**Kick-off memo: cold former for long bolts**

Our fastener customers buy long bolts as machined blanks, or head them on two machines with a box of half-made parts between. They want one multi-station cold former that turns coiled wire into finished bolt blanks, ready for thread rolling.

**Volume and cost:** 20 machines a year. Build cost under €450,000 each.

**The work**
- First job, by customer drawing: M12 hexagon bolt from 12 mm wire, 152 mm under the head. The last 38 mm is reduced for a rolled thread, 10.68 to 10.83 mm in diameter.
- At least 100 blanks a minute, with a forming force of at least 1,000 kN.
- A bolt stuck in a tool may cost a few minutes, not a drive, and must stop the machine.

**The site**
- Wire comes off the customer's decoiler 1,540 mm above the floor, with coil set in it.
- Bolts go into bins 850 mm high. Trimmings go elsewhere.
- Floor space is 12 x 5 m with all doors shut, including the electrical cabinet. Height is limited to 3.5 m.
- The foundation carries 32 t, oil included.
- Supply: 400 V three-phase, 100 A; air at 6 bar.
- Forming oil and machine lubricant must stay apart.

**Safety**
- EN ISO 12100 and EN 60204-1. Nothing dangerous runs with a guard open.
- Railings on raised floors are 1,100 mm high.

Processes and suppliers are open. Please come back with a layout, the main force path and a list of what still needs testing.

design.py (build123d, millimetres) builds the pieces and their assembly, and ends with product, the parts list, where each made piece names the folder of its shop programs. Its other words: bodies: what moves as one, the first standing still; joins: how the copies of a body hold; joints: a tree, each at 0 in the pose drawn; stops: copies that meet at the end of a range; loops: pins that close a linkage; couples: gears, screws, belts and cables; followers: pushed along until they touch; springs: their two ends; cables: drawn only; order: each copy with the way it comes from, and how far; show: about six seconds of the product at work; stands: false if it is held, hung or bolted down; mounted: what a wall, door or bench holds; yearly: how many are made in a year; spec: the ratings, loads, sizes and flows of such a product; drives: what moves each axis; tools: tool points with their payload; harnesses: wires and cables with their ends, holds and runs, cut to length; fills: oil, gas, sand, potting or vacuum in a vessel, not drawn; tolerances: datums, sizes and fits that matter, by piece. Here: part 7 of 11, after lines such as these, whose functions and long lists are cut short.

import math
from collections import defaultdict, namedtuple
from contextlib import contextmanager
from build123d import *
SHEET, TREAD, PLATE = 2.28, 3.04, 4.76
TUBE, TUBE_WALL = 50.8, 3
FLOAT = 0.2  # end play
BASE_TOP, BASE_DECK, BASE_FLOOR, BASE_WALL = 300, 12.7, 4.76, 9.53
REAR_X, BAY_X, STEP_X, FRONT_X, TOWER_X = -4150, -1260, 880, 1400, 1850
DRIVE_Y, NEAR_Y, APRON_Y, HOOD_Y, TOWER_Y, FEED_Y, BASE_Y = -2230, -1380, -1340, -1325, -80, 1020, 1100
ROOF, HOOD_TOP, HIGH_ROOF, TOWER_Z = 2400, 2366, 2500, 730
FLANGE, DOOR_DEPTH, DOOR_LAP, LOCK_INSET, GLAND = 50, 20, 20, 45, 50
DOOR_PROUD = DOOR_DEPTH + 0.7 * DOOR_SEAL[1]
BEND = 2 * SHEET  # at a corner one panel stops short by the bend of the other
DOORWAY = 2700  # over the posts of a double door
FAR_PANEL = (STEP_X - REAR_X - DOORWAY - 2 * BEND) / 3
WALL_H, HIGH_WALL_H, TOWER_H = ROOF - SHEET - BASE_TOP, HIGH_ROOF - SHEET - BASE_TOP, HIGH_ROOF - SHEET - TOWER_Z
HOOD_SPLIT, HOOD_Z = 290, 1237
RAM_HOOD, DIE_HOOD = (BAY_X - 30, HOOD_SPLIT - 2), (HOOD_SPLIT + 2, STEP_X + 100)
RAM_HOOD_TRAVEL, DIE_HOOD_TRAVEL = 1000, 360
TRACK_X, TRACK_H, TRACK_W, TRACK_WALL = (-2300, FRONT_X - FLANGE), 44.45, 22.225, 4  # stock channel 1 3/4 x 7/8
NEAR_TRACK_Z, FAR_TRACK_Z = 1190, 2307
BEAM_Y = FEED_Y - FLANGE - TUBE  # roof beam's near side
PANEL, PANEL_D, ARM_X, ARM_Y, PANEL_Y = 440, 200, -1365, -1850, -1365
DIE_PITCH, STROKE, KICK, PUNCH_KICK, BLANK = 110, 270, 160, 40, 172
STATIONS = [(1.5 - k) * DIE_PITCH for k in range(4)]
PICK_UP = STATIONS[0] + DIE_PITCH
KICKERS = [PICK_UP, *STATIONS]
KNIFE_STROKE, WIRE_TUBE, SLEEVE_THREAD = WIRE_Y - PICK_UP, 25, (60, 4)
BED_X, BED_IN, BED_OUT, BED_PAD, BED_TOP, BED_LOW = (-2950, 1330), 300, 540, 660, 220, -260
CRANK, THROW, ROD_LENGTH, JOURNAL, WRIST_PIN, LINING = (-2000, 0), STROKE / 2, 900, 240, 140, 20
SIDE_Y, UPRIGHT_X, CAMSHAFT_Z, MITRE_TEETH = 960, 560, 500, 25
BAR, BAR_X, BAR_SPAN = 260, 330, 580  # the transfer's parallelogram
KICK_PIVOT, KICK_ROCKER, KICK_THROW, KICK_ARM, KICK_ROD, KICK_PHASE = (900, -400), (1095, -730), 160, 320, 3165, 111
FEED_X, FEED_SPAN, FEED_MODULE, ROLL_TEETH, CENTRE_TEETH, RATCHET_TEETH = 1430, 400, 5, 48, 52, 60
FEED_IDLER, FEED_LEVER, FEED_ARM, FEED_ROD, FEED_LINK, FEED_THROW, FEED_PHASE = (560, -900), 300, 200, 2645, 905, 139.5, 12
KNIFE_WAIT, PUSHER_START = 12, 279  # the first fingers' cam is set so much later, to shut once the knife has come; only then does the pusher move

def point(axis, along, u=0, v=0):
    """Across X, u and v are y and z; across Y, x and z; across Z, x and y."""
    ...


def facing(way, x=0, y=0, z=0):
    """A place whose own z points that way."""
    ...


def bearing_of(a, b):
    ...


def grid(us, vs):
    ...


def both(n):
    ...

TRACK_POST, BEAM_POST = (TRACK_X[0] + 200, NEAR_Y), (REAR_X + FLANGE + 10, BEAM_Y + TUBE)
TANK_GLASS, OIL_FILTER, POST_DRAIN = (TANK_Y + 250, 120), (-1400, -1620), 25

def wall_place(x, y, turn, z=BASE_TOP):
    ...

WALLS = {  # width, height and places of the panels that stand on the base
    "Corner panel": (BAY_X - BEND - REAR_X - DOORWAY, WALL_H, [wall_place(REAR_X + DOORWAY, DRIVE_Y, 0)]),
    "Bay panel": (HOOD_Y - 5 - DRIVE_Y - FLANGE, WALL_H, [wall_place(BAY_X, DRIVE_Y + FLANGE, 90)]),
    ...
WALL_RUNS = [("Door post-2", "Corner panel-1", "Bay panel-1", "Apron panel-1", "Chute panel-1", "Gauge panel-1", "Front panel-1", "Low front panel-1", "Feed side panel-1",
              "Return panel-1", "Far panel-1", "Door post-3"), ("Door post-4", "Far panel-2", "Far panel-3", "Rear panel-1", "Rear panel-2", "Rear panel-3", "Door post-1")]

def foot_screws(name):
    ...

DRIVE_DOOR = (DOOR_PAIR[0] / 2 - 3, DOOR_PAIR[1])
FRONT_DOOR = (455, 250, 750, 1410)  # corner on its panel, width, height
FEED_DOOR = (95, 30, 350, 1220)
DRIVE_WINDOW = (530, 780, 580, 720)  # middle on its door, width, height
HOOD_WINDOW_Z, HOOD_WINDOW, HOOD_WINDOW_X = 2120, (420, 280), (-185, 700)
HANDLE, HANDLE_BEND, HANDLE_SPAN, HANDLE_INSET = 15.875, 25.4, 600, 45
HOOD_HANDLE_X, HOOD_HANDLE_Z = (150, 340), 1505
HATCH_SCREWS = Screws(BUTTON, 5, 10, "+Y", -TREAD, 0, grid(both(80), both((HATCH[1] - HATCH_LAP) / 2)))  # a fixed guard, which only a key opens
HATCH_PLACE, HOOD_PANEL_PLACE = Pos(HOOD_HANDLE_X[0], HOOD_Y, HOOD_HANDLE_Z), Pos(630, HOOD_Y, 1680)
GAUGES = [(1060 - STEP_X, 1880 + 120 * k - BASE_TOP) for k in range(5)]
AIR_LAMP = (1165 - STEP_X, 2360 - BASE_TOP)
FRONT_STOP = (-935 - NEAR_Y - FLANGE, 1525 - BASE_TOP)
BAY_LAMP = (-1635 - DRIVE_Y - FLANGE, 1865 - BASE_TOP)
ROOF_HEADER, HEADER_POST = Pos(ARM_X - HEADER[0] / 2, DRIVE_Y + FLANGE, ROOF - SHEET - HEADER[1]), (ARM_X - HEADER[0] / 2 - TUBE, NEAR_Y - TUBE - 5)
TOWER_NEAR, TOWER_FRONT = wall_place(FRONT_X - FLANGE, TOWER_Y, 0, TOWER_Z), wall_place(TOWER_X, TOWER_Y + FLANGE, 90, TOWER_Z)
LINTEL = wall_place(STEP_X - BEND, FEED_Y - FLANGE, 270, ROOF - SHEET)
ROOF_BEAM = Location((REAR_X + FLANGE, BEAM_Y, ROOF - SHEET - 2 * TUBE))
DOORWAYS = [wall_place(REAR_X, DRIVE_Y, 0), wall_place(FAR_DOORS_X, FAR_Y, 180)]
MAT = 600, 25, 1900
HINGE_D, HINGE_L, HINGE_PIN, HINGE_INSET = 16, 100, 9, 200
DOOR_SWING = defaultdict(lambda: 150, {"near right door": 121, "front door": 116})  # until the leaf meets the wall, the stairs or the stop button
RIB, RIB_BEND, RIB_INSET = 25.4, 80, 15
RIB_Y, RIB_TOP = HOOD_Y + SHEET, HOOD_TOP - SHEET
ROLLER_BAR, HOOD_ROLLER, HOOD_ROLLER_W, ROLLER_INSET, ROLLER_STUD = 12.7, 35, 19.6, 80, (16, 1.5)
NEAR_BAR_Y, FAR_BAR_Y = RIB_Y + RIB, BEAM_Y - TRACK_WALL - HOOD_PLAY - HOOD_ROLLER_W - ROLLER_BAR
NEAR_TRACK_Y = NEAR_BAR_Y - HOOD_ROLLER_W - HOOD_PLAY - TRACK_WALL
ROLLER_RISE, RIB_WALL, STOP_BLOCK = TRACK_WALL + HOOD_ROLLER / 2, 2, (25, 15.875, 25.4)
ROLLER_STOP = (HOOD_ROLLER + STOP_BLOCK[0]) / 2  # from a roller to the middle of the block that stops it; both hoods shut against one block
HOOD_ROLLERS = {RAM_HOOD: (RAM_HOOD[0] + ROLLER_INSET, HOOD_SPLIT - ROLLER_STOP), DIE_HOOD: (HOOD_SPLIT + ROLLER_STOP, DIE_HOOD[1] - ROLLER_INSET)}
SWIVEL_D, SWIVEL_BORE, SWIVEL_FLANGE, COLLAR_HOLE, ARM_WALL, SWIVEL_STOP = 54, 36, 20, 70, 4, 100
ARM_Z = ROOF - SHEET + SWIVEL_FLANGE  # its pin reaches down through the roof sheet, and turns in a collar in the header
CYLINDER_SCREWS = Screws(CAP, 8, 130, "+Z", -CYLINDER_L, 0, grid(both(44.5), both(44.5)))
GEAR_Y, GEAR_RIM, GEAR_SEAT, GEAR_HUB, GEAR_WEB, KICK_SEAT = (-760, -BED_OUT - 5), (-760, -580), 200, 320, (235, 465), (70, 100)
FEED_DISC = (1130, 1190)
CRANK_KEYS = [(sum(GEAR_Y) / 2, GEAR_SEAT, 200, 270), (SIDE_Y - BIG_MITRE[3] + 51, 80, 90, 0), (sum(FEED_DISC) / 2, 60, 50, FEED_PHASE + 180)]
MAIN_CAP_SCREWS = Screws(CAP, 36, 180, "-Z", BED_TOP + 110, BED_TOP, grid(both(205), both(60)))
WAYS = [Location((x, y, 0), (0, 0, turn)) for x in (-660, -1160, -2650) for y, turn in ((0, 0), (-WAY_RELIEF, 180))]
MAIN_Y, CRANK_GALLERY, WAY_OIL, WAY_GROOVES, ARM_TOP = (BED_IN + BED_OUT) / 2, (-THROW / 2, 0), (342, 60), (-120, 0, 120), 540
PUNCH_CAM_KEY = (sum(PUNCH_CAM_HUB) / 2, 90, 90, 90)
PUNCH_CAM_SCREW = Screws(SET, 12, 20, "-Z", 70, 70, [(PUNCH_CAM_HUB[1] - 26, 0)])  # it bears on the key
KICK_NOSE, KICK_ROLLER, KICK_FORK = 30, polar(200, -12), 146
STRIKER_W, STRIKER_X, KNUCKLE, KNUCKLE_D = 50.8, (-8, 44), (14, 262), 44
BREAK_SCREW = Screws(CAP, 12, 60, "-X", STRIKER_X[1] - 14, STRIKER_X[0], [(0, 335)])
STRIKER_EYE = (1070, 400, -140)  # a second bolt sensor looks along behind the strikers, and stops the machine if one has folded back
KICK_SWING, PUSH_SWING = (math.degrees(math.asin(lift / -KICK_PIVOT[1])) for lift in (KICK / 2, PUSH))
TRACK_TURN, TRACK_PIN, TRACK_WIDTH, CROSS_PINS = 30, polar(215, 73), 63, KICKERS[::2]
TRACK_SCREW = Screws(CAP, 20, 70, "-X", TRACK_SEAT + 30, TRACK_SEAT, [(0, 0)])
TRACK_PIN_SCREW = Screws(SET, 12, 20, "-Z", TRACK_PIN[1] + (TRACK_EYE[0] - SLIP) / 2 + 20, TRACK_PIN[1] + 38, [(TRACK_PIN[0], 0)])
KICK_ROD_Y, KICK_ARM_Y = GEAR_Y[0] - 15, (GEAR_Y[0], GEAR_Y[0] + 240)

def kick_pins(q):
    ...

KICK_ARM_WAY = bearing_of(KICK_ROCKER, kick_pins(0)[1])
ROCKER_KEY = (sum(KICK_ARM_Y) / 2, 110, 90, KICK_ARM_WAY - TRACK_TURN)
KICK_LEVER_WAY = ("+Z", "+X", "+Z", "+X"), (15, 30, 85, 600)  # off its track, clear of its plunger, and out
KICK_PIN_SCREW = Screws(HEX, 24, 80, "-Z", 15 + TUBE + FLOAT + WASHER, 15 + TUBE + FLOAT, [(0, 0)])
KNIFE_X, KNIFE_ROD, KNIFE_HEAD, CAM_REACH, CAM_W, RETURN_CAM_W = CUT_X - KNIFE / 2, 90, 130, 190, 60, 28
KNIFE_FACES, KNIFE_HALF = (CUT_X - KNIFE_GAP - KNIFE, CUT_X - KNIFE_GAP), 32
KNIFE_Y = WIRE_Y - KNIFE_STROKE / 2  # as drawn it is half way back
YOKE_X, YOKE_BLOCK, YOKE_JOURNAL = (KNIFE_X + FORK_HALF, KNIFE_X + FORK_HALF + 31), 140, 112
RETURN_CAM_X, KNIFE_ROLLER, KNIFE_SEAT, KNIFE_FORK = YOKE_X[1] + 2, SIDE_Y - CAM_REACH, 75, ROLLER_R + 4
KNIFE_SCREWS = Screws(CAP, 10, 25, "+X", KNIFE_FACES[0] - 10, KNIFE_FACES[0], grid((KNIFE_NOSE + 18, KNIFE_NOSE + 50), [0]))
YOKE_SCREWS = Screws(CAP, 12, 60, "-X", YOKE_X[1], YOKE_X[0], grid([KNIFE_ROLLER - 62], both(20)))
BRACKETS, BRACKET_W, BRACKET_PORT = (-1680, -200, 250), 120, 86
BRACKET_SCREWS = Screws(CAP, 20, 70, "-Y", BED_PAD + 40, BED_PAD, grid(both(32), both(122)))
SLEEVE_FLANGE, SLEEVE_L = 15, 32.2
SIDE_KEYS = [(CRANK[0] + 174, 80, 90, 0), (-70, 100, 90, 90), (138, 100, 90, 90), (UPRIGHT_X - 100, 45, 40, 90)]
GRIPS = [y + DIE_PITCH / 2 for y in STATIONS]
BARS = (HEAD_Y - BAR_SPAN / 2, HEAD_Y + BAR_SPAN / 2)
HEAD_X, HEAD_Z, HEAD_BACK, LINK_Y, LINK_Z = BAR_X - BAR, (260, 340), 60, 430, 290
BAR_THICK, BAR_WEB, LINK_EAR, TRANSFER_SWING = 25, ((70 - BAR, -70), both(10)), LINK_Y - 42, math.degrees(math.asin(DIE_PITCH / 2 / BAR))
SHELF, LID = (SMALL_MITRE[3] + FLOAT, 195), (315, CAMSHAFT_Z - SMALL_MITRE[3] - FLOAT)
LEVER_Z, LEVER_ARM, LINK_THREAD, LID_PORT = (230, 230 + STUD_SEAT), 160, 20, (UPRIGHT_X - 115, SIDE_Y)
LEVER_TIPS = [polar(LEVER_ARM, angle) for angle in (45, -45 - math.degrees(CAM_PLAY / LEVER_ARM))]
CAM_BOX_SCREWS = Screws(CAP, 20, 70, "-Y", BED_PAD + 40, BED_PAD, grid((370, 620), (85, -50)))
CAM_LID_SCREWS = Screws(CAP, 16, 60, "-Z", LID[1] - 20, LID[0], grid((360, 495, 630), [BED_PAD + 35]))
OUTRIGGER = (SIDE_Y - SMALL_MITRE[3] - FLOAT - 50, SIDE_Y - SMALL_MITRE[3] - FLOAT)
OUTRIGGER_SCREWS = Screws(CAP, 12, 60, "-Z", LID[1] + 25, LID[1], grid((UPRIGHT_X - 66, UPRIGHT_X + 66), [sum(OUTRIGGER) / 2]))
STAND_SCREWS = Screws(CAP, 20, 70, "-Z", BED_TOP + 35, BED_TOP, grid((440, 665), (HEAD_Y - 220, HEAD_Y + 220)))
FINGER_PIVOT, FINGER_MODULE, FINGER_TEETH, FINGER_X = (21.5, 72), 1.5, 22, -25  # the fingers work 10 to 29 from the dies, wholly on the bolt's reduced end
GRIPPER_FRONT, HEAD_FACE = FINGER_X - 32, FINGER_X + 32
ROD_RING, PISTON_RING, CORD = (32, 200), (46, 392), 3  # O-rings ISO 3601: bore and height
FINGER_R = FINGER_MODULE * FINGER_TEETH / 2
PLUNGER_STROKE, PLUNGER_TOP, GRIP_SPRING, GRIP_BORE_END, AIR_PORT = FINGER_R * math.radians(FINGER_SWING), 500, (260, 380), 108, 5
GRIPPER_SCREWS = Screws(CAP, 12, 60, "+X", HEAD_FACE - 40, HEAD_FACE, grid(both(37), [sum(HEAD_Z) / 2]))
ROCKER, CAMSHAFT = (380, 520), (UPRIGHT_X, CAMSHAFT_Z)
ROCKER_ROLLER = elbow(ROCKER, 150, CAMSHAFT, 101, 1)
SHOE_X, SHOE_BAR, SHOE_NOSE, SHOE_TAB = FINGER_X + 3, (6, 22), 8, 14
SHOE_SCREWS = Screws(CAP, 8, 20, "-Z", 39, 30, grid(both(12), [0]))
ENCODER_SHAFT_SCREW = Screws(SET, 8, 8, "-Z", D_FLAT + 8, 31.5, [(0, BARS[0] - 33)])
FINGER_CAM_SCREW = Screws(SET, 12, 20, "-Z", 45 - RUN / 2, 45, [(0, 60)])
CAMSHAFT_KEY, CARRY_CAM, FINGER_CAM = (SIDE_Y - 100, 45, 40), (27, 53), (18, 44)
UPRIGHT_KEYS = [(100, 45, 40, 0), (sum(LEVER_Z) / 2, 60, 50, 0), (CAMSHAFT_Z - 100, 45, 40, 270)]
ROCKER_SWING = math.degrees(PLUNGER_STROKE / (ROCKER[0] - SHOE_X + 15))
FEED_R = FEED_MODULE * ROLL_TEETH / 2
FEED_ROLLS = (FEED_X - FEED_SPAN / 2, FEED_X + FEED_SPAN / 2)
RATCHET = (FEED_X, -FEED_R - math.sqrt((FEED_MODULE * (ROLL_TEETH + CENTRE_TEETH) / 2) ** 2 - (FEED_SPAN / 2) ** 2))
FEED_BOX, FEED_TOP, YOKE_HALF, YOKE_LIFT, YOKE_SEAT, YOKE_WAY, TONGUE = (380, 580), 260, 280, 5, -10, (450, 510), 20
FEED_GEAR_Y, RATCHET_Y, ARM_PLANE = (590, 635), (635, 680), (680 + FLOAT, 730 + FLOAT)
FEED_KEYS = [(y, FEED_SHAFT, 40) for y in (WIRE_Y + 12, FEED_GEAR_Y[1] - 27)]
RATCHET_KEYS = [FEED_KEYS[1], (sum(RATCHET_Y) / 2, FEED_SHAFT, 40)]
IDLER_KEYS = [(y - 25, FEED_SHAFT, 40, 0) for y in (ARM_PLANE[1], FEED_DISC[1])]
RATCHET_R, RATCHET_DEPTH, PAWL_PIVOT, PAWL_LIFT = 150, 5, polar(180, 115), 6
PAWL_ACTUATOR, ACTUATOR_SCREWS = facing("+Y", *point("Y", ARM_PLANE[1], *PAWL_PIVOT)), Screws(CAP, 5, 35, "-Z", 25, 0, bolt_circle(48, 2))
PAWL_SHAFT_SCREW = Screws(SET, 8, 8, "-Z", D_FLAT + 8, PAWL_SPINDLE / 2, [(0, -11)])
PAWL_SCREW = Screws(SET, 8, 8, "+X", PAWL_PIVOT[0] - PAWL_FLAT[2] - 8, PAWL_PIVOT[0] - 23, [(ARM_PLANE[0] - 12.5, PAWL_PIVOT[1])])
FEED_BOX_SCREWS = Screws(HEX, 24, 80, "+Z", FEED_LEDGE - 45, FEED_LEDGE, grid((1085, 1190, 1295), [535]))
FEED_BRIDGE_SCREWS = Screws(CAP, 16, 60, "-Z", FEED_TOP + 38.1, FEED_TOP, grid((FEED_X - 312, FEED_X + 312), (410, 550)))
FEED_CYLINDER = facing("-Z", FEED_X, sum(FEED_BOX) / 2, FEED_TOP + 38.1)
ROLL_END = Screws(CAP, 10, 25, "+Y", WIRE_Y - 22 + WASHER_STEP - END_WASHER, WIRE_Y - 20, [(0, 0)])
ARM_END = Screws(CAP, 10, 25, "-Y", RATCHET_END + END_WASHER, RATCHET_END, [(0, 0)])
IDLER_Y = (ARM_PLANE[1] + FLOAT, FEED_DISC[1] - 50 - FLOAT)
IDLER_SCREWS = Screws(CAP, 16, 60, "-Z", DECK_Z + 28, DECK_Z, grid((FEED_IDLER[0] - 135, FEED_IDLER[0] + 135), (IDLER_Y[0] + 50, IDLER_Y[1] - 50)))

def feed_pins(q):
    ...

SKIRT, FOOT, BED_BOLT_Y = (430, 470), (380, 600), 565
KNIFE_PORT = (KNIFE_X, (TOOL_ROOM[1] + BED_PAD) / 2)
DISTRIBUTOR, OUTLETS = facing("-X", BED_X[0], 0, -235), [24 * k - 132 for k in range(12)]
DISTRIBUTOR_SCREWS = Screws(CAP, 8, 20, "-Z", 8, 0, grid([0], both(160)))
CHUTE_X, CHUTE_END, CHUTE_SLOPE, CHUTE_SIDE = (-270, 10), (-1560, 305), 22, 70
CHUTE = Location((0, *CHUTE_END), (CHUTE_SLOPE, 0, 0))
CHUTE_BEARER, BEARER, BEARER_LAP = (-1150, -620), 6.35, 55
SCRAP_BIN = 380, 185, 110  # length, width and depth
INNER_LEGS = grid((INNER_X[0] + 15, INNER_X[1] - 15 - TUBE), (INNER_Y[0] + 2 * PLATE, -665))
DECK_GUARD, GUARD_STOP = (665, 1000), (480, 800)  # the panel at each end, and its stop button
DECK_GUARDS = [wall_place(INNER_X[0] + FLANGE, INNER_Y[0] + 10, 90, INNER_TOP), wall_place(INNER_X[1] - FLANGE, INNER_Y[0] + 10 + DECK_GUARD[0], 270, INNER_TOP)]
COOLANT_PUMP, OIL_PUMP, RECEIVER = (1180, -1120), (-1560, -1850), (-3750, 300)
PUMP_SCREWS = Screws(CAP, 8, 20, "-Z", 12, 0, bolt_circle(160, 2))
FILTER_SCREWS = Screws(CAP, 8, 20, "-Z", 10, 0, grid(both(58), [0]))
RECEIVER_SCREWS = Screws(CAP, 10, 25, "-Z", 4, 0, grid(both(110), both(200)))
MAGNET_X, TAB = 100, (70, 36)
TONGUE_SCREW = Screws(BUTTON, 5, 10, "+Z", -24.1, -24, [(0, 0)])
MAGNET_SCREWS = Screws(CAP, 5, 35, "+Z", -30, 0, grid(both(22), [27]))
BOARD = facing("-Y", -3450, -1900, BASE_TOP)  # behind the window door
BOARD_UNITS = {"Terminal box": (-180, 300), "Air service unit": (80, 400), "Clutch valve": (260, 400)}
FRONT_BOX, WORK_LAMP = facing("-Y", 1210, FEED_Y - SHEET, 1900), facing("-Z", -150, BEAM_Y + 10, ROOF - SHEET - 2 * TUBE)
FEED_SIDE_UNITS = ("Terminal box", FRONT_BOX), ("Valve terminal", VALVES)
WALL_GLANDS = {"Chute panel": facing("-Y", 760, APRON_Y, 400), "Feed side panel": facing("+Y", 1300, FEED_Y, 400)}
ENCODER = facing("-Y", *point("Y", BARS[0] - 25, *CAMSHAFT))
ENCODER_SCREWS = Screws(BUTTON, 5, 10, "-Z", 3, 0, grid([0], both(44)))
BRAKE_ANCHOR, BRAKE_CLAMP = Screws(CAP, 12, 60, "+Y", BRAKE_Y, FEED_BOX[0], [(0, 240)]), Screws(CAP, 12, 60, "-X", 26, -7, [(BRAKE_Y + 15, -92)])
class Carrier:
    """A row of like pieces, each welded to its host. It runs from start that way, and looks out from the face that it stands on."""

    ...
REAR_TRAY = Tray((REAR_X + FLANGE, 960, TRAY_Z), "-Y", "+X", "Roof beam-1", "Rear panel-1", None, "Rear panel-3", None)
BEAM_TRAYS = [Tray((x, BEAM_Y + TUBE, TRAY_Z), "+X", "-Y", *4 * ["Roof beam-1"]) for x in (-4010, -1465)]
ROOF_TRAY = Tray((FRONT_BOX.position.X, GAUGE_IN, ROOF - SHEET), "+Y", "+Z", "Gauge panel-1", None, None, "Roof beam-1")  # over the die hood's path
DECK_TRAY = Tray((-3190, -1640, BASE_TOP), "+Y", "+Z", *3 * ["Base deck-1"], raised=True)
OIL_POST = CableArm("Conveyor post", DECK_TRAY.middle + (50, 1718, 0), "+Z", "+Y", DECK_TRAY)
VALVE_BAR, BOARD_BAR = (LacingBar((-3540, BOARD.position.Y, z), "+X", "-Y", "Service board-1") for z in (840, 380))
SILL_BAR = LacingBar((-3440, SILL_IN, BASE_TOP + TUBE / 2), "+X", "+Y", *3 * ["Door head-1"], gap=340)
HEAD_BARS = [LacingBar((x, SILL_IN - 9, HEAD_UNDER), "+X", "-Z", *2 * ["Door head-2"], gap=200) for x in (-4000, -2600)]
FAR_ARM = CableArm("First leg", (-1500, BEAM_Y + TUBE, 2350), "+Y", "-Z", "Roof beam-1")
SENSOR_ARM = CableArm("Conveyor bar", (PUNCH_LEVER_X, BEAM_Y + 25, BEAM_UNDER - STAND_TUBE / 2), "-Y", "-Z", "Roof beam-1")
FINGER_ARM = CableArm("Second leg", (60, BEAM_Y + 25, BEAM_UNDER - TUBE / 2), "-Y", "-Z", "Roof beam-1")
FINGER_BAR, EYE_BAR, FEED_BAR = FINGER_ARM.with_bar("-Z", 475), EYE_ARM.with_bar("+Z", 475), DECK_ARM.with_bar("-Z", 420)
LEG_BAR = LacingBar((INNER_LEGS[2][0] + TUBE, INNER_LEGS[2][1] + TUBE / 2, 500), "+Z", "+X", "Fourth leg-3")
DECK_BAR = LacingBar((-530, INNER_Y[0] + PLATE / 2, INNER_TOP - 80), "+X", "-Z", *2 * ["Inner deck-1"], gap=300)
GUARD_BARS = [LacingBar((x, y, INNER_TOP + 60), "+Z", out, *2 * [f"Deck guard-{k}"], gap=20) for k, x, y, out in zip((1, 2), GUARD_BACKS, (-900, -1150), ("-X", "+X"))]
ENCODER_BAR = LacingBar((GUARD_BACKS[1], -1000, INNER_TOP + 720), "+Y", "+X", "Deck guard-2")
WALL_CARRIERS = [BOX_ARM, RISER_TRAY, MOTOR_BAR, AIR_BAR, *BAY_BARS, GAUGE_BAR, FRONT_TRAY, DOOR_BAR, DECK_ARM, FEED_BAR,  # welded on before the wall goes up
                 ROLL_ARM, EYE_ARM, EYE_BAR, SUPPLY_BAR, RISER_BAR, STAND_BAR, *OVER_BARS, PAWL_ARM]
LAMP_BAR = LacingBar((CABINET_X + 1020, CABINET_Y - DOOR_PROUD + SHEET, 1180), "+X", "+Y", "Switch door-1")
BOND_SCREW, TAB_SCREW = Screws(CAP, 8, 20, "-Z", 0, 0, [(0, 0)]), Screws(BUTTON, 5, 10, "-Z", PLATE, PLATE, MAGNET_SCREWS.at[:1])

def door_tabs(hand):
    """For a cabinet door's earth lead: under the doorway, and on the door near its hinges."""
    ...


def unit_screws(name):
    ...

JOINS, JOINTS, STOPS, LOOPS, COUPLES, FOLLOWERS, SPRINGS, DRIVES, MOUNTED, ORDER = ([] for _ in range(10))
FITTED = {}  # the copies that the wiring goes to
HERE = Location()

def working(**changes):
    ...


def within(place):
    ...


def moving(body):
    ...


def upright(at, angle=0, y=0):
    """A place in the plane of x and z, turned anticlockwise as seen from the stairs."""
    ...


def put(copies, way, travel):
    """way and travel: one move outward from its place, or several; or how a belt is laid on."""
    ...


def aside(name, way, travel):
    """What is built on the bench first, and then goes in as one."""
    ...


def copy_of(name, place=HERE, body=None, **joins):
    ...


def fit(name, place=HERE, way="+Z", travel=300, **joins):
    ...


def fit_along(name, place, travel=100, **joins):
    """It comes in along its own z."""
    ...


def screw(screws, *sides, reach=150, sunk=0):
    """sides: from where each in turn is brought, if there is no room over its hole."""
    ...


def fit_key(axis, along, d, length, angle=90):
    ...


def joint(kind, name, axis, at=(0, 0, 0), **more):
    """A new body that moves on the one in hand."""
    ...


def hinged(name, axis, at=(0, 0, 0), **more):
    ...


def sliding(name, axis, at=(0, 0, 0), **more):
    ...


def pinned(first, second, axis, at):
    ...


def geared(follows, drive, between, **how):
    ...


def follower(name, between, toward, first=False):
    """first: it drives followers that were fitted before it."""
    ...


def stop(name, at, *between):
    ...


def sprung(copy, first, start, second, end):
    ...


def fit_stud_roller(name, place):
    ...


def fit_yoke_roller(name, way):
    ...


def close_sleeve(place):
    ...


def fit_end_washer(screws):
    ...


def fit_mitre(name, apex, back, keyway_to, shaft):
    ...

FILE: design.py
def fit_knock_out():
    with within(upright(KICK_ROCKER)), hinged("kick rocker", "-Y"):
        with aside("track carrier", "+X", 400), within(Rot(0, -TRACK_TURN, 0)):
            carrier, tracks = fit("Track carrier"), []
            for y in KICKERS:
                with within(Pos(0, y, 0)):
                    tracks.append(fit({PICK_UP: "Pusher track", STATIONS[-1]: "Trimming track"}.get(y, "Kick track"), way="+X"))
                    screw(TRACK_SCREW)
            fit("Track pin", upright(TRACK_PIN), "-Y", 600)
            screw(TRACK_PIN_SCREW)
        with within(Rot(0, -TRACK_TURN, 0)):
            shaft = fit("Rocker shaft", way="-Y", travel=1100)
            for y in CROSS_PINS:
                fit("Cross pin", Pos(0, y, 0), "-Z", 200, press=(carrier, shaft))
        fit_key("Y", *ROCKER_KEY[:3], KICK_ARM_WAY)
        lever = fit("Rocker arm", Rot(0, -KICK_ARM_WAY, 0), "-Y", press=shaft)
    for k, y in enumerate(KICKERS):
        with within(upright(KICK_PIVOT, y=y)), hinged(f"kick lever {k}", "-Y", range=list(both(KICK_SWING)) if k else [0, PUSH_SWING]), aside(f"kick lever {k}", *KICK_LEVER_WAY):
            kicker = fit("Kick lever")
            fit_along("Bush 90x100", facing("+Y", y=-50), 150, press=kicker)
            striker = fit("Kick striker", way="+Y")
            screw(BREAK_SCREW, sunk=STRIKER_X[1] - BREAK_SCREW.seat)
            with within(facing("+Y", *point("Y", 0, *KICK_ROLLER))):
                roller = fit_yoke_roller(f"kick roller {k}", "-X")
                fit("Roller pin", press=kicker)
        follower(f"kick rod {k}", (f"Kick plunger-{k + 1}", striker), -1, first=True)
        follower(f"kick lever {k}", (roller, tracks[k]), -1, first=True)
    fit("Kick lever shaft", upright(KICK_PIVOT), "-Y", 1100, press="Bed-1")
    ends = kick_pins(0)
    pins = {body: facing("-Y", *point("Y", GEAR_Y[0], *at)) for body, at in zip(("crank", "kick rocker"), ends)}
    for body, seat in zip(pins, ("Main gear-1", lever)):
        fit_along("Kick crank pin", pins[body], 120, body=body, press=seat)
    with moving("crank"), within(upright(ends[0], bearing_of(*ends), KICK_ROD_Y - TUBE - FLOAT / 2)):
        fit_rod("Kick drive rod", KICK_ROD, "Bush 70x50", "-Y")
        pinned("kick drive rod", "kick rocker", "+Y", (KICK_ROD, TUBE / 2, 0))
    for body, place in pins.items():
        with moving(body), within(place):
            fit("Pin washer", Pos(0, 0, KICK_PIN_SCREW.face))
            screw(KICK_PIN_SCREW)


def fit_rod(name, length, bush, way):
    with hinged(name.lower(), "+Y", (0, 15, 0)), aside(name.lower(), way, 100):
        rod = fit(name)
        for x in (0, length):
            fit_along(bush, facing("+Y", x, 0.5), press=rod)


def fit_cut_off():
    with sliding("knife", "+Y", (KNIFE_X, BED_OUT, 0), range=[-KNIFE_STROKE / 2, KNIFE_STROKE / 2]), aside("knife", "+Y", 450):
        rod = fit("Knife rod")
        fit("Shear insert", Pos(KNIFE_FACES[0], KNIFE_Y, 0), "-X", press=fit("Knife"))
        screw(KNIFE_SCREWS)
        with within(facing("+X", KNIFE_X, KNIFE_ROLLER)):
            roller = fit_yoke_roller("knife roller", "+X")
            fit("Roller pin", press=rod)
    apex = (CRANK[0], SIDE_Y, 0)
    with moving("crank"):
        with within(upright(CRANK)):
            fit_key("Y", *CRANK_KEYS[1])
        driver = fit_mitre("Big mitre", apex, (0, -1, 0), (1, 0, 0), "Crankshaft-1")
    with aside("side shaft", "+Y", 500):
        with within(Pos(0, SIDE_Y, 0)), hinged("side shaft", "+X"):
            shaft = fit("Side shaft")
            fit_key("X", *SIDE_KEYS[1])
            cam = fit("Cut off cam", way="-X", travel=2000, press=shaft)
            fit("Yoke block", way="+X", travel=500, body="frame")
            fit("Knife yoke", Pos(0, -SIDE_Y, 0), "+X", 500, body="knife")
            fit_key("X", *SIDE_KEYS[2])
            fit("Return cam", way="+X", travel=500, press=shaft)
        for x, way, travel in zip(BRACKETS[::-1], ("+X", "-X", "-X"), (400, 1800, 400)):
            if x == BRACKETS[0]:
                with within(Pos(0, SIDE_Y, 0)), moving("side shaft"):
                    fit_key("X", *PUNCH_CAM_KEY)
                    fit("Punch cam", way="-X", travel=1500)
                    screw(PUNCH_CAM_SCREW)
            with aside(f"bracket at {x}", way, travel):
                fit_along("Bush 90x100", facing("+X", x - 50, SIDE_Y), 150, press=fit("Shaft bracket", Pos(x, 0, 0)))
        with moving("side shaft"):
            with within(Pos(0, SIDE_Y, 0)):
                for seat in SIDE_KEYS[::3]:
                    fit_key("X", *seat)
            driven = fit_mitre("Big mitre", apex, (1, 0, 0), (0, 1, 0), shaft)
            fit_mitre("Small mitre", (UPRIGHT_X, SIDE_Y, 0), (-1, 0, 0), (0, 0, 1), shaft)
    for x in BRACKETS:
        with within(Pos(x, 0, 0)):
            screw(BRACKET_SCREWS)
    geared("side shaft", "crank", (driven, driver), ratio=1)
    follower("knife", (roller, cam), 1)
    with moving("knife"):
        screw(YOKE_SCREWS)
        fit_stud_roller("return roller", facing("+X", YOKE_X[1], SIDE_Y + CAM_REACH))


def fit_cam_box():
    with aside("cam box", "+Z", 400):
        box = fit("Cam box")
        with within(Pos(UPRIGHT_X, SIDE_Y, 0)):
            fit("Bush 50x50", Pos(0, 0, SHELF[1] - 50), press=box)
            with hinged("upright shaft", "+Z", (0, 0, SHELF[1])):
                shaft = fit("Upright shaft")
                fit_key("Z", *UPRIGHT_KEYS[1])
                _, cam = (fit("Carry cam", facing(way, z=UPRIGHT_KEYS[1][0]), press=shaft) for way in ("-Z", "+Z"))
        with within(Pos(BAR_X, SIDE_Y, 0)), hinged("transfer lever", "+Z", (0, 0, LEVER_Z[0]), range=list(both(TRANSFER_SWING))), aside("transfer lever", "-X", 300):
            lever = fit("Transfer lever")
            fit_along("Bush 40x30", facing("-Z", z=SHELF[1] + FLOAT + 30), press=lever)
            fit_along("Bush 40x30", facing("+Z", z=LID[0] - FLOAT - 30), press=lever)
            roller = fit_stud_roller("carry roller", facing("+Z", *LEVER_TIPS[0], LEVER_Z[1]))
            fit_stud_roller("carry back roller", facing("-Z", *LEVER_TIPS[1], LEVER_Z[0]))
        with aside("cam box lid", "+Z", 200):
            fit("Bush 50x50", Pos(UPRIGHT_X, SIDE_Y, LID[0]), "-Z", press=fit("Cam box lid"))
        screw(CAM_LID_SCREWS)
        fit("Transfer lever pin", Pos(BAR_X, SIDE_Y, 0), "-Z", 500, press=box)
        with within(Pos(UPRIGHT_X, SIDE_Y, 0)), moving("upright shaft"):
            for seat in UPRIGHT_KEYS[::2]:
                fit_key("Z", *seat)
            driven = fit_mitre("Small mitre", (0, 0, 0), (0, 0, 1), (1, 0, 0), shaft)
            fit_mitre("Small mitre", (0, 0, CAMSHAFT_Z), (0, 0, -1), (0, -1, 0), shaft)
    screw(CAM_BOX_SCREWS, "-Z", reach=400)
    geared("upright shaft", "side shaft", (driven, "Small mitre-1"), ratio=1)
    follower("transfer lever", (roller, cam), -1)


def fit_gripper(k):
    rack_body = f"finger rack {k}"
    fit("Gripper body")
    spring = fit("Grip spring", Pos(FINGER_X, 0, GRIP_SPRING[0]))
    with sliding(rack_body, "-Z", (FINGER_X, 0, GRIP_SPRING[0]), range=[0, PLUNGER_STROKE]), aside(rack_body, "+Z", 400):
        rack = fit("Finger rack", wall_place(FINGER_X, 0, 180 * k, 0))
        fit("Rod o ring", Pos(FINGER_X, 0, ROD_RING[1]), "-Z", 150)
        fit("Piston o ring", Pos(FINGER_X, 0, PISTON_RING[1]), "+Z", 150)
    sprung(spring, "transfer head", (FINGER_X, 0, GRIP_SPRING[0]), rack_body, (FINGER_X, 0, GRIP_SPRING[1]))
    fingers = []
    for side, name, turn in ((1, f"far finger {k}", 0), (-1, f"near finger {k}", 180)):
        with within(Pos(0, side * FINGER_PIVOT[0], FINGER_PIVOT[1])), hinged(name, "+X", (HEAD_FACE - 9, 0, 0)):
            spindle = fit("Finger spindle", way="-X")
            fingers.append(copy_of("Finger", wall_place(FINGER_X, 0, turn, 0), glue=spindle))
        geared(name, rack_body, (fingers[-1], rack), ratio=side * math.degrees(1 / FINGER_R))
    put(fingers, "+X", 300)  # together, as their blades interleave
    return rack


def fit_transfer():
    with aside("transfer stand", "+Z", 400):
        stand = fit("Transfer stand")
        for y in BARS:
            fit_along("Bush 50x50", facing("+Y", *point("Y", y - 25, *CAMSHAFT)), press=stand)
        with within(upright(CAMSHAFT)), hinged("finger camshaft", "-Y"):
            places = [Location((0, y, 0), (0, KNIFE_WAIT * (y == GRIPS[0]), 0)) for y in GRIPS]
            cams = [fit("Finger cam", place) for place in places]
            shaft = fit("Finger camshaft", way="-Y", travel=1200)
            for place in places:
                with within(place):
                    screw(FINGER_CAM_SCREW)
        with aside("camshaft bearing", "+Y", 200):
            fit_along("Bush 50x50", facing("+Y", *point("Y", OUTRIGGER[0], *CAMSHAFT)), press=fit("Camshaft bearing"))
        with within(upright(CAMSHAFT)), moving("finger camshaft"):
            fit_key("Y", *CAMSHAFT_KEY)
            driven = fit_mitre("Small mitre", (0, SIDE_Y, 0), (0, -1, 0), (0, 0, 1), shaft)
        for name, y in zip(("near swing bar", "far swing bar"), BARS):
            with within(Pos(BAR_X, y, 0)):
                with hinged(name, "+Z", (0, 0, sum(HEAD_Z) / 2)), aside(name, "-X", 100):
                    bar = fit("Swing bar")
                    for x in (0, -BAR):
                        fit_along("Bush 30x25", facing("-Z", x, 0, HEAD_Z[0] - FLOAT / 2), press=bar)
                        fit_along("Bush 30x25", facing("+Z", x, 0, HEAD_Z[1] + FLOAT / 2), press=bar)
                fit("Bar pin", way="-Z", press=stand)
    screw(STAND_SCREWS)
    screw(OUTRIGGER_SCREWS)
    with within(ENCODER):
        put([copy_of("Encoder"), copy_of("Encoder shaft", body="finger camshaft")], "+Z", 50)
    with moving("finger camshaft"), within(upright(CAMSHAFT)):
        screw(ENCODER_SHAFT_SCREW, sunk=30)
    with within(ENCODER):
        screw(ENCODER_SCREWS)
    geared("finger camshaft", "upright shaft", (driven, "Small mitre-3"), ratio=1)
    with moving("near swing bar"), hinged("transfer head", "+Z", (HEAD_X, BARS[0], sum(HEAD_Z) / 2)):
        with aside("transfer head", "-X", 100):
            head, racks = fit("Transfer head"), []
            for k, y in enumerate(GRIPS, 1):
                with within(Pos(0, y, 0)):
                    with aside(f"gripper {k}", "-X", 100):
                        racks.append(fit_gripper(k))
                    screw(GRIPPER_SCREWS)
        for y in BARS:
            fit("Bar pin", Pos(HEAD_X, y, 0), press=head)
    pinned("far swing bar", "transfer head", "+Z", (HEAD_X, BARS[1], sum(HEAD_Z) / 2))
    with moving("transfer lever"), hinged("transfer link", "+Z", (HEAD_X, SIDE_Y, LINK_Z + 12)):
        fit("Transfer link", wall_place(HEAD_X, LINK_Y, 90, LINK_Z + FLOAT / 2))
    for body, y in (("transfer lever", SIDE_Y), ("transfer head", LINK_Y)):
        fit("Link screw", Pos(HEAD_X, y, LINK_Z), body=body)
    pinned("transfer link", "transfer head", "+Z", (HEAD_X, LINK_Y, LINK_Z + 12))
    # Lever and bars are parallel and equally long, so they swing as one, and head and link stay square to the dies
    geared("transfer link", "transfer lever", ("Transfer link-1", "Link screw-2"), ratio=-1)
    geared("near swing bar", "transfer lever", ("Link screw-2", "Transfer link-1"), ratio=1)
    geared("transfer head", "transfer lever", ("Link screw-2", "Transfer link-1"), ratio=-1)
    geared("far swing bar", "near swing bar", ("Bush 30x25-8", "Bar pin-4"), ratio=1)
    for k, (y, cam, rack) in enumerate(zip(GRIPS, cams, racks), 1):
        with hinged(f"finger rocker {k}", "-Y", point("Y", y, *ROCKER), range=[0, ROCKER_SWING]), aside(f"finger rocker {k}", "+Z", 300):
            rocker = fit("Finger rocker", upright(ROCKER, y=y))
            for way, offset in zip(("-Y", "+Y"), both((DIE_PITCH - FLOAT) / 2 - 30)):
                fit_along("Bush 40x30", facing(way, *point("Y", y + offset, *ROCKER)), press=rocker)
            roller = fit_stud_roller(f"finger roller {k}", facing("+Y", *point("Y", y + 15, *ROCKER_ROLLER)))
            with within(wall_place(SHOE_X, y, 180 * k, PLUNGER_TOP)):
                shoe = fit("Rocker shoe", way="-Z")
                screw(SHOE_SCREWS)
        follower(f"finger rocker {k}", (roller, cam), -1)
        follower(f"finger rack {k}", (rack, shoe), -1)
    fit("Finger rocker shaft", upright(ROCKER), "-Y", 700, press=stand)


def meshing(at, teeth, mate, mate_teeth, mate_turn):
    """How far a gear is turned to mesh with its mate."""
    way = bearing_of(mate, at)
    return (way + 180 + 180 / teeth + (way - mate_turn) * mate_teeth / teeth) % (360 / teeth)


def fit_bushes(at, span, housing):
    for way, y in (("-Y", span[0] + 60), ("+Y", span[1] - 60)):
        fit_along("Bush 60x60", facing(way, *point("Y", y, *at)), press=housing)


def fit_feed_roll(name, at, turn, housing):
    fit_bushes(at, FEED_BOX, housing)
    with within(upright(at, turn)), hinged(name, "+Y", (0, FEED_BOX[0], 0)):
        shaft = fit("Feed shaft", way="-Y")
        for seat in FEED_KEYS:
            fit_key("Y", *seat)
        fit("Feed roll", way="-Y")
        fit_end_washer(ROLL_END)
        return fit("Roll gear", way="+Y", press=shaft)


def fit_feed():
    crank_pin, lever_pin, arm_pin = feed_pins(0)
    with aside("feed box", "+X", 400):
        box = fit("Feed box")
        fit_along("Bolt sensor", facing("+Y", *STRIKER_EYE))
        with sliding("feed yoke", "+Z", (FEED_X, sum(FEED_BOX) / 2, FEED_R), range=[0, YOKE_LIFT]):
            yoke = fit("Feed yoke")
        bridge = fit("Feed bridge")
        screw(FEED_BRIDGE_SCREWS)
        fit_cylinder("feed yoke", FEED_CYLINDER * Rot(0, 0, 180))
        stop("feed yoke", 0, yoke, box)
        stop("feed yoke", YOKE_LIFT, yoke, bridge)
        fit_bushes(RATCHET, FEED_BOX, box)
        with within(upright(RATCHET)), hinged("ratchet", "+Y", (0, FEED_BOX[1], 0)):
            shaft = fit("Ratchet shaft", way="-Y", travel=400)
            fit_key("Y", *RATCHET_KEYS[0])
            centre = fit("Centre gear", way="+Y", press=shaft)
        for k, x in enumerate(FEED_ROLLS, 1):
            turn = meshing((x, -FEED_R), ROLL_TEETH, RATCHET, CENTRE_TEETH, 0)
            lower = fit_feed_roll(f"lower feed roll {k}", (x, -FEED_R), turn, box)
            with moving("feed yoke"):
                upper = fit_feed_roll(f"upper feed roll {k}", (x, FEED_R), meshing((x, FEED_R), ROLL_TEETH, (x, -FEED_R), ROLL_TEETH, turn), yoke)
            geared(f"lower feed roll {k}", "ratchet", (lower, centre), ratio=-CENTRE_TEETH / ROLL_TEETH)
            geared(f"upper feed roll {k}", f"lower feed roll {k}", (upper, lower), ratio=-1)
        with within(upright(RATCHET)):
            with aside("feed brake", "-Y", 100):
                fit("Feed brake")
                screw(BRAKE_CLAMP)
            screw(BRAKE_ANCHOR)
            with moving("ratchet"):
                fit_key("Y", *RATCHET_KEYS[1])
                wheel = fit("Ratchet wheel", way="+Y", press=shaft)
            with hinged("ratchet arm", "+Y", (0, sum(ARM_PLANE) / 2, 0)), aside("ratchet arm", "+Y", 150):
                fit_along("Bush 50x50", facing("+Y", y=ARM_PLANE[0]), press=fit("Ratchet arm"))
                joint("hinge", "pawl", "-Y", point("Y", ARM_PLANE[0] - 12, *PAWL_PIVOT), range=[0, PAWL_LIFT])
                with aside("pawl drive", "+Y", 100):
                    actuator = [copy_of("Pawl actuator", PAWL_ACTUATOR), copy_of("Pawl actuator shaft", PAWL_ACTUATOR, "pawl")]
                    put(actuator, "+Y", 50)
                    with moving("pawl"), within(upright(PAWL_PIVOT, 90, ARM_PLANE[1])):
                        fit("Pawl spindle", way="-Y", travel=30)
                        screw(PAWL_SHAFT_SCREW)
                with within(PAWL_ACTUATOR):
                    screw(ACTUATOR_SCREWS)
                with moving("pawl"):
                    pawl = fit("Pawl", way="-Y")
                    screw(PAWL_SCREW)
            with moving("ratchet"):
                fit_end_washer(ARM_END)
    screw(FEED_BOX_SCREWS)
    FOLLOWERS.append({"joint": "ratchet", "between": [wheel, pawl], "pushed": True})
    DRIVES.append({"joint": "pawl", "by": actuator, "rated": 3, "peak": 3.7, "speed": 600, "brake": False})  # air holds it in, and lifts it on the way back
    with aside("feed idler", "+Y", 300):
        fit_bushes(FEED_IDLER, IDLER_Y, fit("Idler pedestal"))
        with within(upright(FEED_IDLER, bearing_of(FEED_IDLER, lever_pin))), hinged("feed idler", "+Y", (0, IDLER_Y[0], 0)):
            shaft = fit("Idler shaft", way="+Y", travel=500)
            for way, y, seat in zip(("-Y", "+Y"), (ARM_PLANE[1], FEED_DISC[1]), IDLER_KEYS):
                fit_key("Y", *seat)
                fit("Feed lever", Pos(0, y, 0), way, press=shaft)
    screw(IDLER_SCREWS)
    with moving("crank"), within(upright(CRANK, FEED_PHASE)):
        fit_key("Y", sum(FEED_DISC) / 2, 60, 50, 180)
        fit("Feed crank", way="+Y", press="Crankshaft-1")
        fit("Feed t nut", facing("+Y", FEED_THROW, FEED_DISC[1]), "+X")
    for name, length, y, ends in (("Feed rod", FEED_ROD, FEED_DISC[1], {"crank": crank_pin, "feed idler": lever_pin}),
                                  ("Feed link", FEED_LINK, ARM_PLANE[1], {"feed idler": lever_pin, "ratchet arm": arm_pin})):
        first, second = ends
        sleeves = {body: facing("+Y", *point("Y", y, *at)) for body, at in ends.items()}
        for body, place in sleeves.items():
            fit_along("Pin sleeve", place, body=body)
        with moving(first), within(upright(ends[first], bearing_of(*ends.values()), y + SLEEVE_FLANGE + FLOAT)):
            fit_rod(name, length, "Bush 40x30", "+Y")
            pinned(name.lower(), second, "+Y", (length, 15, 0))
        for body, place in sleeves.items():
            with moving(body):
                close_sleeve(place)


def fit_cylinder(body, place):
    with within(place):
        cylinder = [copy_of("Air cylinder"), copy_of("Air cylinder rod", body=body)]
        put(cylinder, "-Z", 100)
        screw(CYLINDER_SCREWS)
    DRIVES.append({"joint": body, "by": cylinder, "rated": 3680, "peak": 4400, "speed": 50, "brake": False})  # at 5 and 6 bar on the rod's side

def fit_lubrication():
    with within(DISTRIBUTOR):
        fit("Oil distributor", travel=100)
        screw(DISTRIBUTOR_SCREWS)
    ports = [way * facing("+Y", 0, SKIRT[0], WAY_OIL[1]) for way in WAYS] + [Pos(CRANK[0], y, MAIN_CAP_SCREWS.seat) for y in both(MAIN_Y)]
    for port in ports + [Pos(x, SIDE_Y, BRACKET_PORT) for x in BRACKETS] + [Pos(*KNIFE_PORT, BED_TOP), Pos(*LID_PORT, LID[1])]:
        fit_along("Tube fitting", port, 20 if port.position.Z == BED_TOP else 130)


def fit_services():
    legs = [fit("Fourth leg", Pos(*at, BASE_TOP), weld="Base deck-1") for at in INNER_LEGS]
    for name, side in (("Part chute", HERE), ("Scrap chute", wall_place(sum(CHUTE_X), 0, 180, 0))):
        with within(side):
            bearers = [fit("Chute bearer", Pos(x, 0, 0), ("+Z", "-Y"), (50, 900), weld="Base deck-1") for x in (CHUTE_X[0] - BEARER, CHUTE_X[1])]
            with within(CHUTE):
                fit(name, way="-Y", travel=1500, weld=bearers)
    fit("Scrap bin", facing("-Y", (sum(CHUTE_X) - SCRAP_BIN[0]) / 2, SCRAP_BIN[1] + 5 - CHUTE_BEARER[0], BASE_TOP), "+Y", rests="Base deck-1")
    deck = fit("Inner deck", weld=legs)
    fit_carriers(LEG_BAR, DECK_BAR, DECK_TRAY, OIL_POST)
    for place, bars in zip(DECK_GUARDS, (GUARD_BARS[:1], (GUARD_BARS[1], ENCODER_BAR))):
        with within(place):
            fit("Deck guard", weld=deck)
            fit_carriers(*bars)
            fit_device("Stop button", GUARD_STOP)
    for name, at, screws in (("Coolant pump", COOLANT_PUMP, PUMP_SCREWS), ("Oil pump", OIL_PUMP, PUMP_SCREWS), ("Oil filter", OIL_FILTER, FILTER_SCREWS),
                             ("Air receiver", RECEIVER, RECEIVER_SCREWS)):
        with within(Pos(*at, BASE_TOP)):
            fit(name)
            screw(screws)
    with within(BOARD):
        fit("Service board", weld="Tank lid-1")
        fit_carriers(VALVE_BAR, BOARD_BAR)
        for name, at in BOARD_UNITS.items():
            with within(Pos(*at)):
                fit(name)
                screw(unit_screws(name))


def lying(x, y, z):
    """A tray with its face up."""
    return Location((x, y, z), (-90, 0, 0))


def corners_of(a, b):
    return a + PLATE, b - PLATE - TUBE


def fit_device(name, at):
    """Through a sheet whose face is y = 0."""
    fit_along(name, facing("-Y", *point("Y", 0, *at)), 60)
    fit_along("Gauge fitting" if name == "Air gauge" else "Device ring", facing("+Y", *point("Y", SHEET, *at)), 60)


def fit_gland(place):
    with within(place):
        copy = fit("Cable gland", travel=40)
        fit_along("Gland nut", facing("-Z", z=-SHEET), 30)
    return copy


def fit_earth_tab(name, place, host):
    with working(frame=place):
        fit("Switch tab", way="+Y", travel=30, weld=host)
        FITTED["earth", name] = fit_along(TAB_SCREW.name, TAB_SCREW.places()[0] * Rot(0, 0, 90), 15)


def fit_carriers(*carriers):
    """A length without a host is welded to its neighbours."""
    with working(frame=HERE):
        for carrier in carriers:
            for k, (place, host) in enumerate(zip(carrier.places, carrier.hosts)):
                host = host.copies[-1] if isinstance(host, Carrier) else host
                seams = [host] * bool(host) + carrier.copies[-1:] * (None in (host, carrier.hosts[k - 1]))
                way_in = ((carrier.out, carrier.along), (20, 100)) if k == 0 and None in carrier.hosts else (carrier.out, 60)
                carrier.copies.append(fit(carrier.piece, place, *way_in, weld=seams))


def fit_unit(name, place):
    with within(place):
        fit(name, travel=60)
        screw(unit_screws(name))


def fit_window(kind, place, sheet):
    fit(f"{kind} pane", place, "+Y", glue=sheet)
    fit(f"{kind} window rim", place, "-Y", glue=sheet)


def fit_guard_switch(name, place, tab_on=None):
    with within(place):
        if tab_on:
            fit("Switch tab", way="-Z", travel=80, weld=tab_on)
        fit(name, way="-Z", travel=80)
        screw(MAGNET_SCREWS)


def fit_lock(name, at, turn):
    with within(facing("-Y", *point("Y", 0, *at)) * Rot(0, 0, turn)):
        put([copy_of("Door lock"), copy_of("Lock spindle", body=joint("hinge", name, "+Z", range=[0, 90]))], "+Z", 50)
        fit_along("Device ring", facing("-Z", z=-SHEET), 50)
        with moving(name):
            fit("Lock tongue", way="-Z", travel=30)
            screw(TONGUE_SCREW)


def fit_seal(name, x, z, jambs):
    """The tape is run off its roll round the open doorway, once the hinges' welds are cold."""
    fit(name, Pos(x, 0, z), "wound", glue=jambs)


def fit_door(name, piece, outline, hand, jamb, lock=None, handle=False, devices=(), seal=None):
    """It lies over the wall in hand and is hinged on the left (hand -1) or the right (1); the upper hinge is upside down, so that it can't be lifted off."""
    x, z, w, h = outline
    axis = (x + w / 2 + hand * (w + HINGE_D) / 2, -HINGE_D / 2)
    freed, way_in = {}, ("-Y", 100)
    if lock:  # its tongue points sideways or up, and is hooked behind the jamb
        freed, way_in = {"after": {f"{name} lock": 90}}, (("-Z" if lock[1] else "-X", "-Y"), (DOOR_LAP, 100))
    with hinged(name, "+Z" if hand > 0 else "-Z", (*axis, z + h / 2), range=[0, DOOR_SWING[name]], **freed), within(Pos(x, -DOOR_PROUD, z)):
        with aside(name, *way_in):
            leaf = fit(piece, upright((w, h), 180) if handle and hand > 0 else HERE)
            if handle:
                fit("Long handle", wall_place(w / 2 - hand * (w / 2 - HANDLE_INSET), 0, -90, h / 2), "-Y", weld=leaf)
            if piece == "Window door":
                fit_window("Drive", upright(DRIVE_WINDOW[:2]), leaf)
            if piece == "Service door":
                for left in (w / 2 - MAT[0] - 1, w / 2 + 1):
                    fit("Acoustic mat", Pos(left, SHEET, (h - MAT[2]) / 2), "+Y", glue=leaf)
            if piece in ("Cabinet door", "Switch door"):
                fit_earth_tab(("door", hand), door_tabs(hand)[1], leaf)
            if piece == "Switch door":
                fit_carriers(LAMP_BAR)
            for device in devices:
                fit_device(*device)
            if lock:
                fit_lock(f"{name} lock", *lock)
    for up, height in ((1, z + HINGE_INSET), (-1, z + h - HINGE_INSET)):
        on_wall, on_leaf = (Plane((*axis, height), land, (0, 0, up)).location for land in ((0, 1, 0), (-hand, 0, 0)))
        put([copy_of("Hinge pin half", on_wall, weld=jamb), copy_of("Hinge socket half", on_leaf, name, weld=leaf)], "-Y", 50)
    if seal:
        fit_seal(seal, x, z, jamb)


def fit_doorway(side, pieces, floor):
    posts = [fit("Door post", Pos(x, 0, 0)) for x in (0, DOORWAY - TUBE)]
    sill = fit("Door head", Pos(TUBE, 0, 0), "-Y", weld=(floor, *posts))  # the frame can be set either way up
    head = fit("Door head", Pos(TUBE, 0, WALL_H - TUBE), weld=posts)
    if side == "near":
        fit_carriers(SILL_BAR, *HEAD_BARS)
    w, h = DRIVE_DOOR
    for hand, word, piece, post in zip((-1, 1), ("left", "right"), pieces, posts):
        fit_guard_switch("Door magnet", Pos(DOORWAY / 2 + hand * MAGNET_X, SHEET, WALL_H - TUBE))
        fit_door(f"{side} {word} door", piece, (DOORWAY / 2 + hand * (3 + w / 2) - w / 2, TUBE - DOOR_LAP, w, h), hand, post, handle=True)
    fit_seal("Service door seal", TUBE - DOOR_LAP, TUBE - DOOR_LAP, (sill, head, *posts))


def fit_hood(name, span, window_x, handle_x, way, travel):
    with sliding(name.lower(), way, (sum(span) / 2, NEAR_BAR_Y, NEAR_TRACK_Z + ROLLER_RISE), range=[0, travel]), aside(name.lower(), "+X", 3000):
        skin = fit(name)
        first, last = span[0] + RIB_INSET, span[1] - RIB_INSET - RIB
        ribs = (first, (first + last) / 2, last) if span == RAM_HOOD else (first, last)
        members = [fit("Hood rib", wall_place(x + RIB / 2, 0, 90, 0), ("-Z", "+Y"), (50, 2400), weld=skin) for x in ribs]
        rollers = []
        for out, y, z in (("-Y", NEAR_BAR_Y, NEAR_TRACK_Z), ("+Y", FAR_BAR_Y, FAR_TRACK_Z)):
            fit(name + " bar", Pos(span[0], y, z), "-Z", weld=members)
            rollers += [fit_along("Hood roller", facing(out, x, y + ROLLER_BAR * (out == "+Y"), z + ROLLER_RISE)) for x in HOOD_ROLLERS[span]]
        handle = wall_place(handle_x, HOOD_Y, -90, HOOD_HANDLE_Z)
        if span == RAM_HOOD:
            with aside("hood hatch", "-Y", 100):
                fit("Short handle", Pos(0, HATCH_SCREWS.seat, 0) * handle, "-Y", weld=fit("Hood hatch", HATCH_PLACE))
            with within(HATCH_PLACE):
                screw(HATCH_SCREWS)
        else:
            fit("Short handle", handle, "-Y", weld=skin)
            fit("Hood panel", HOOD_PANEL_PLACE, "-Y", glue=skin)
        fit_window("Hood", Pos(window_x, HOOD_Y, HOOD_WINDOW_Z), skin)
        for left, right in zip(ribs, ribs[1:]):
            fit("Acoustic mat", lying((left + RIB + right - MAT[0]) / 2, RIB_Y + 150, RIB_TOP), "-Z", 60, glue=skin)
    return rollers


def fit_hoods():
    def track_stop(x):
        return fit("Stop block", Pos(x - STOP_BLOCK[0] / 2, NEAR_TRACK_Y + TRACK_WALL, NEAR_TRACK_Z + 8), "+X", 3700, weld=near)

    post = fit("Door post", Pos(*TRACK_POST, BASE_TOP), weld="Base deck-1")
    corbel = fit("Stop block", lying(TRACK_POST[0] + (TUBE - STOP_BLOCK[0]) / 2, TRACK_POST[1] + TUBE, NEAR_TRACK_Z), "+Y", 50, weld=post)
    with aside("hoods", "+Z", 1400):
        near = fit("Hood track", facing("+Y", TRACK_X[1], NEAR_TRACK_Y, NEAR_TRACK_Z), weld=(corbel, "Apron panel-1", "Chute panel-1"))
        blocks = [track_stop(HOOD_ROLLERS[RAM_HOOD][0] - RAM_HOOD_TRAVEL - ROLLER_STOP)]
        for name, span, window_x, handle_x, way, travel in zip(("Ram hood", "Die hood"), (RAM_HOOD, DIE_HOOD), HOOD_WINDOW_X, HOOD_HANDLE_X, ("-X", "+X"), (RAM_HOOD_TRAVEL, DIE_HOOD_TRAVEL)):
            back, on = (travel, 0) if way == "-X" else (0, travel)
            rollers = fit_hood(name, span, window_x, handle_x, way, travel)
            blocks.append(track_stop(HOOD_ROLLERS[span][1] + on + ROLLER_STOP))
            stop(name.lower(), back, rollers[0], blocks[-2])
            stop(name.lower(), on, rollers[1], blocks[-1])
        fit("Hood track", facing("-Y", TRACK_X[0], BEAM_Y, FAR_TRACK_Z), "+Y", weld="Roof beam-1")


def fit_enclosure():
    devices = {"Bay panel": [("Pilot lamp", BAY_LAMP)], "Front panel": [("Stop button", FRONT_STOP)], "Gauge panel": [("Push button", AIR_LAMP), *grid(["Air gauge"], GAUGES)]}
    units = {"Feed side panel": FEED_SIDE_UNITS}
    for name, (width, height, places) in WALLS.items():
        for k, place in enumerate(places, 1):
            carriers = [carrier for carrier in WALL_CARRIERS if f"{name}-{k}" == carrier.wall]
            if carriers or name in WALL_GLANDS:
                with aside(f"{name.lower()} {k}", "+Z", max(height, WALL_H)):
                    fit(name, place)
                    fit_carriers(*carriers)
                    if name in WALL_GLANDS:
                        FITTED[name] = fit_gland(WALL_GLANDS[name])
                    for unit in units.get(name, ()):
                        fit_unit(*unit)
            else:
                fit(name, place, "+X" if name == "Low front panel" else "+Z", height)
            with within(place):
                screw(foot_screws(name), "+Y", reach=110 if name in units else 27)
                for device in devices.get(name, ()):
                    fit_device(*device)
    for place, side, pieces, floor in zip(DOORWAYS, ("near", "far"), (("Window door", "Service door"), 2 * ["Service door"]), ("Tank lid-1", "Base deck-1")):
        with within(place):
            fit_doorway(side, pieces, floor)
    JOINS.extend([a, b, "weld"] for run in WALL_RUNS for a, b in zip(run, run[1:]))
    floor = fit("Tower floor", way="+X", weld="Low front panel-1")
    near = fit("Tower door panel", TOWER_NEAR, weld=(floor, "Front panel-1"), travel=1800)
    far = fit("Tower far panel", wall_place(TOWER_X - BEND, FEED_Y, 180, TOWER_Z), "+Y", weld=(floor, "Feed side panel-1"))
    fit("Tower front panel", TOWER_FRONT, "+X", weld=(floor, near, far))
    for piece, place, (x, z, w, h), hand, jamb in (("Front door", WALLS["Front panel"][2][0], FRONT_DOOR, -1, "Front panel-1"), ("Feed door", TOWER_NEAR, FEED_DOOR, 1, near)):
        with within(place):
            fit_guard_switch("Door magnet", Pos(x + w / 2 - hand * (w / 2 - MAGNET_X), SHEET, z + h - DOOR_LAP), jamb)
            fit_door(piece.lower(), piece, (x, z, w, h), hand, jamb, seal=piece + " seal")
    switches = [upright((HOOD_SPLIT + x, NEAR_TRACK_Z), 180, APRON_Y + FLANGE) for x in both(TAB[0] / 2 + 5)]
    for place in switches:
        fit("Switch tab", place, travel=80, weld="Chute panel-1")
    post = fit("Door post", Pos(*BEAM_POST, BASE_TOP), weld="Base deck-1")
    with aside("roof beam", "+Z", 300):
        beam = fit("Roof beam", ROOF_BEAM, weld=(post, "Feed side panel-1"))
        fit_carriers(*BEAM_TRAYS, FAR_ARM, SENSOR_ARM, FINGER_ARM, FINGER_BAR)
        fit_unit("Work lamp", WORK_LAMP)
    fit_hoods()
    for place in switches:
        with within(place):  # brought in under the die hood, once the track's welds are cold
            fit("Hood switch", way=("-Z", "-X"), travel=(80, 900))
            screw(MAGNET_SCREWS, "-X", reach=900, sunk=30)
    header = fit("Roof header", ROOF_HEADER, weld=(beam, "Corner panel-1", fit("Door post", Pos(*HEADER_POST, BASE_TOP), weld="Tank lid-1")))
    fit("Swivel collar", facing("-Z", ARM_X, ARM_Y, ARM_Z - SWIVEL_FLANGE), weld=header)
    fit_carriers(REAR_TRAY, ROOF_TRAY)
    fit("Lintel", LINTEL, weld=(beam, "Gauge panel-1", "Feed side panel-1"))
    for k, place in enumerate(WALLS["Far panel"][2], 1):
        fit("Acoustic mat", place * Pos((FAR_PANEL - MAT[0]) / 2, SHEET, (WALL_H - MAT[2]) / 2), "-Y", 40, glue=f"Far panel-{k}")
    fit("Arm roof", Pos(0, 0, ROOF - SHEET))
    fit("Bay roof", weld=(beam, "Far panel-1", "Door head-4"))
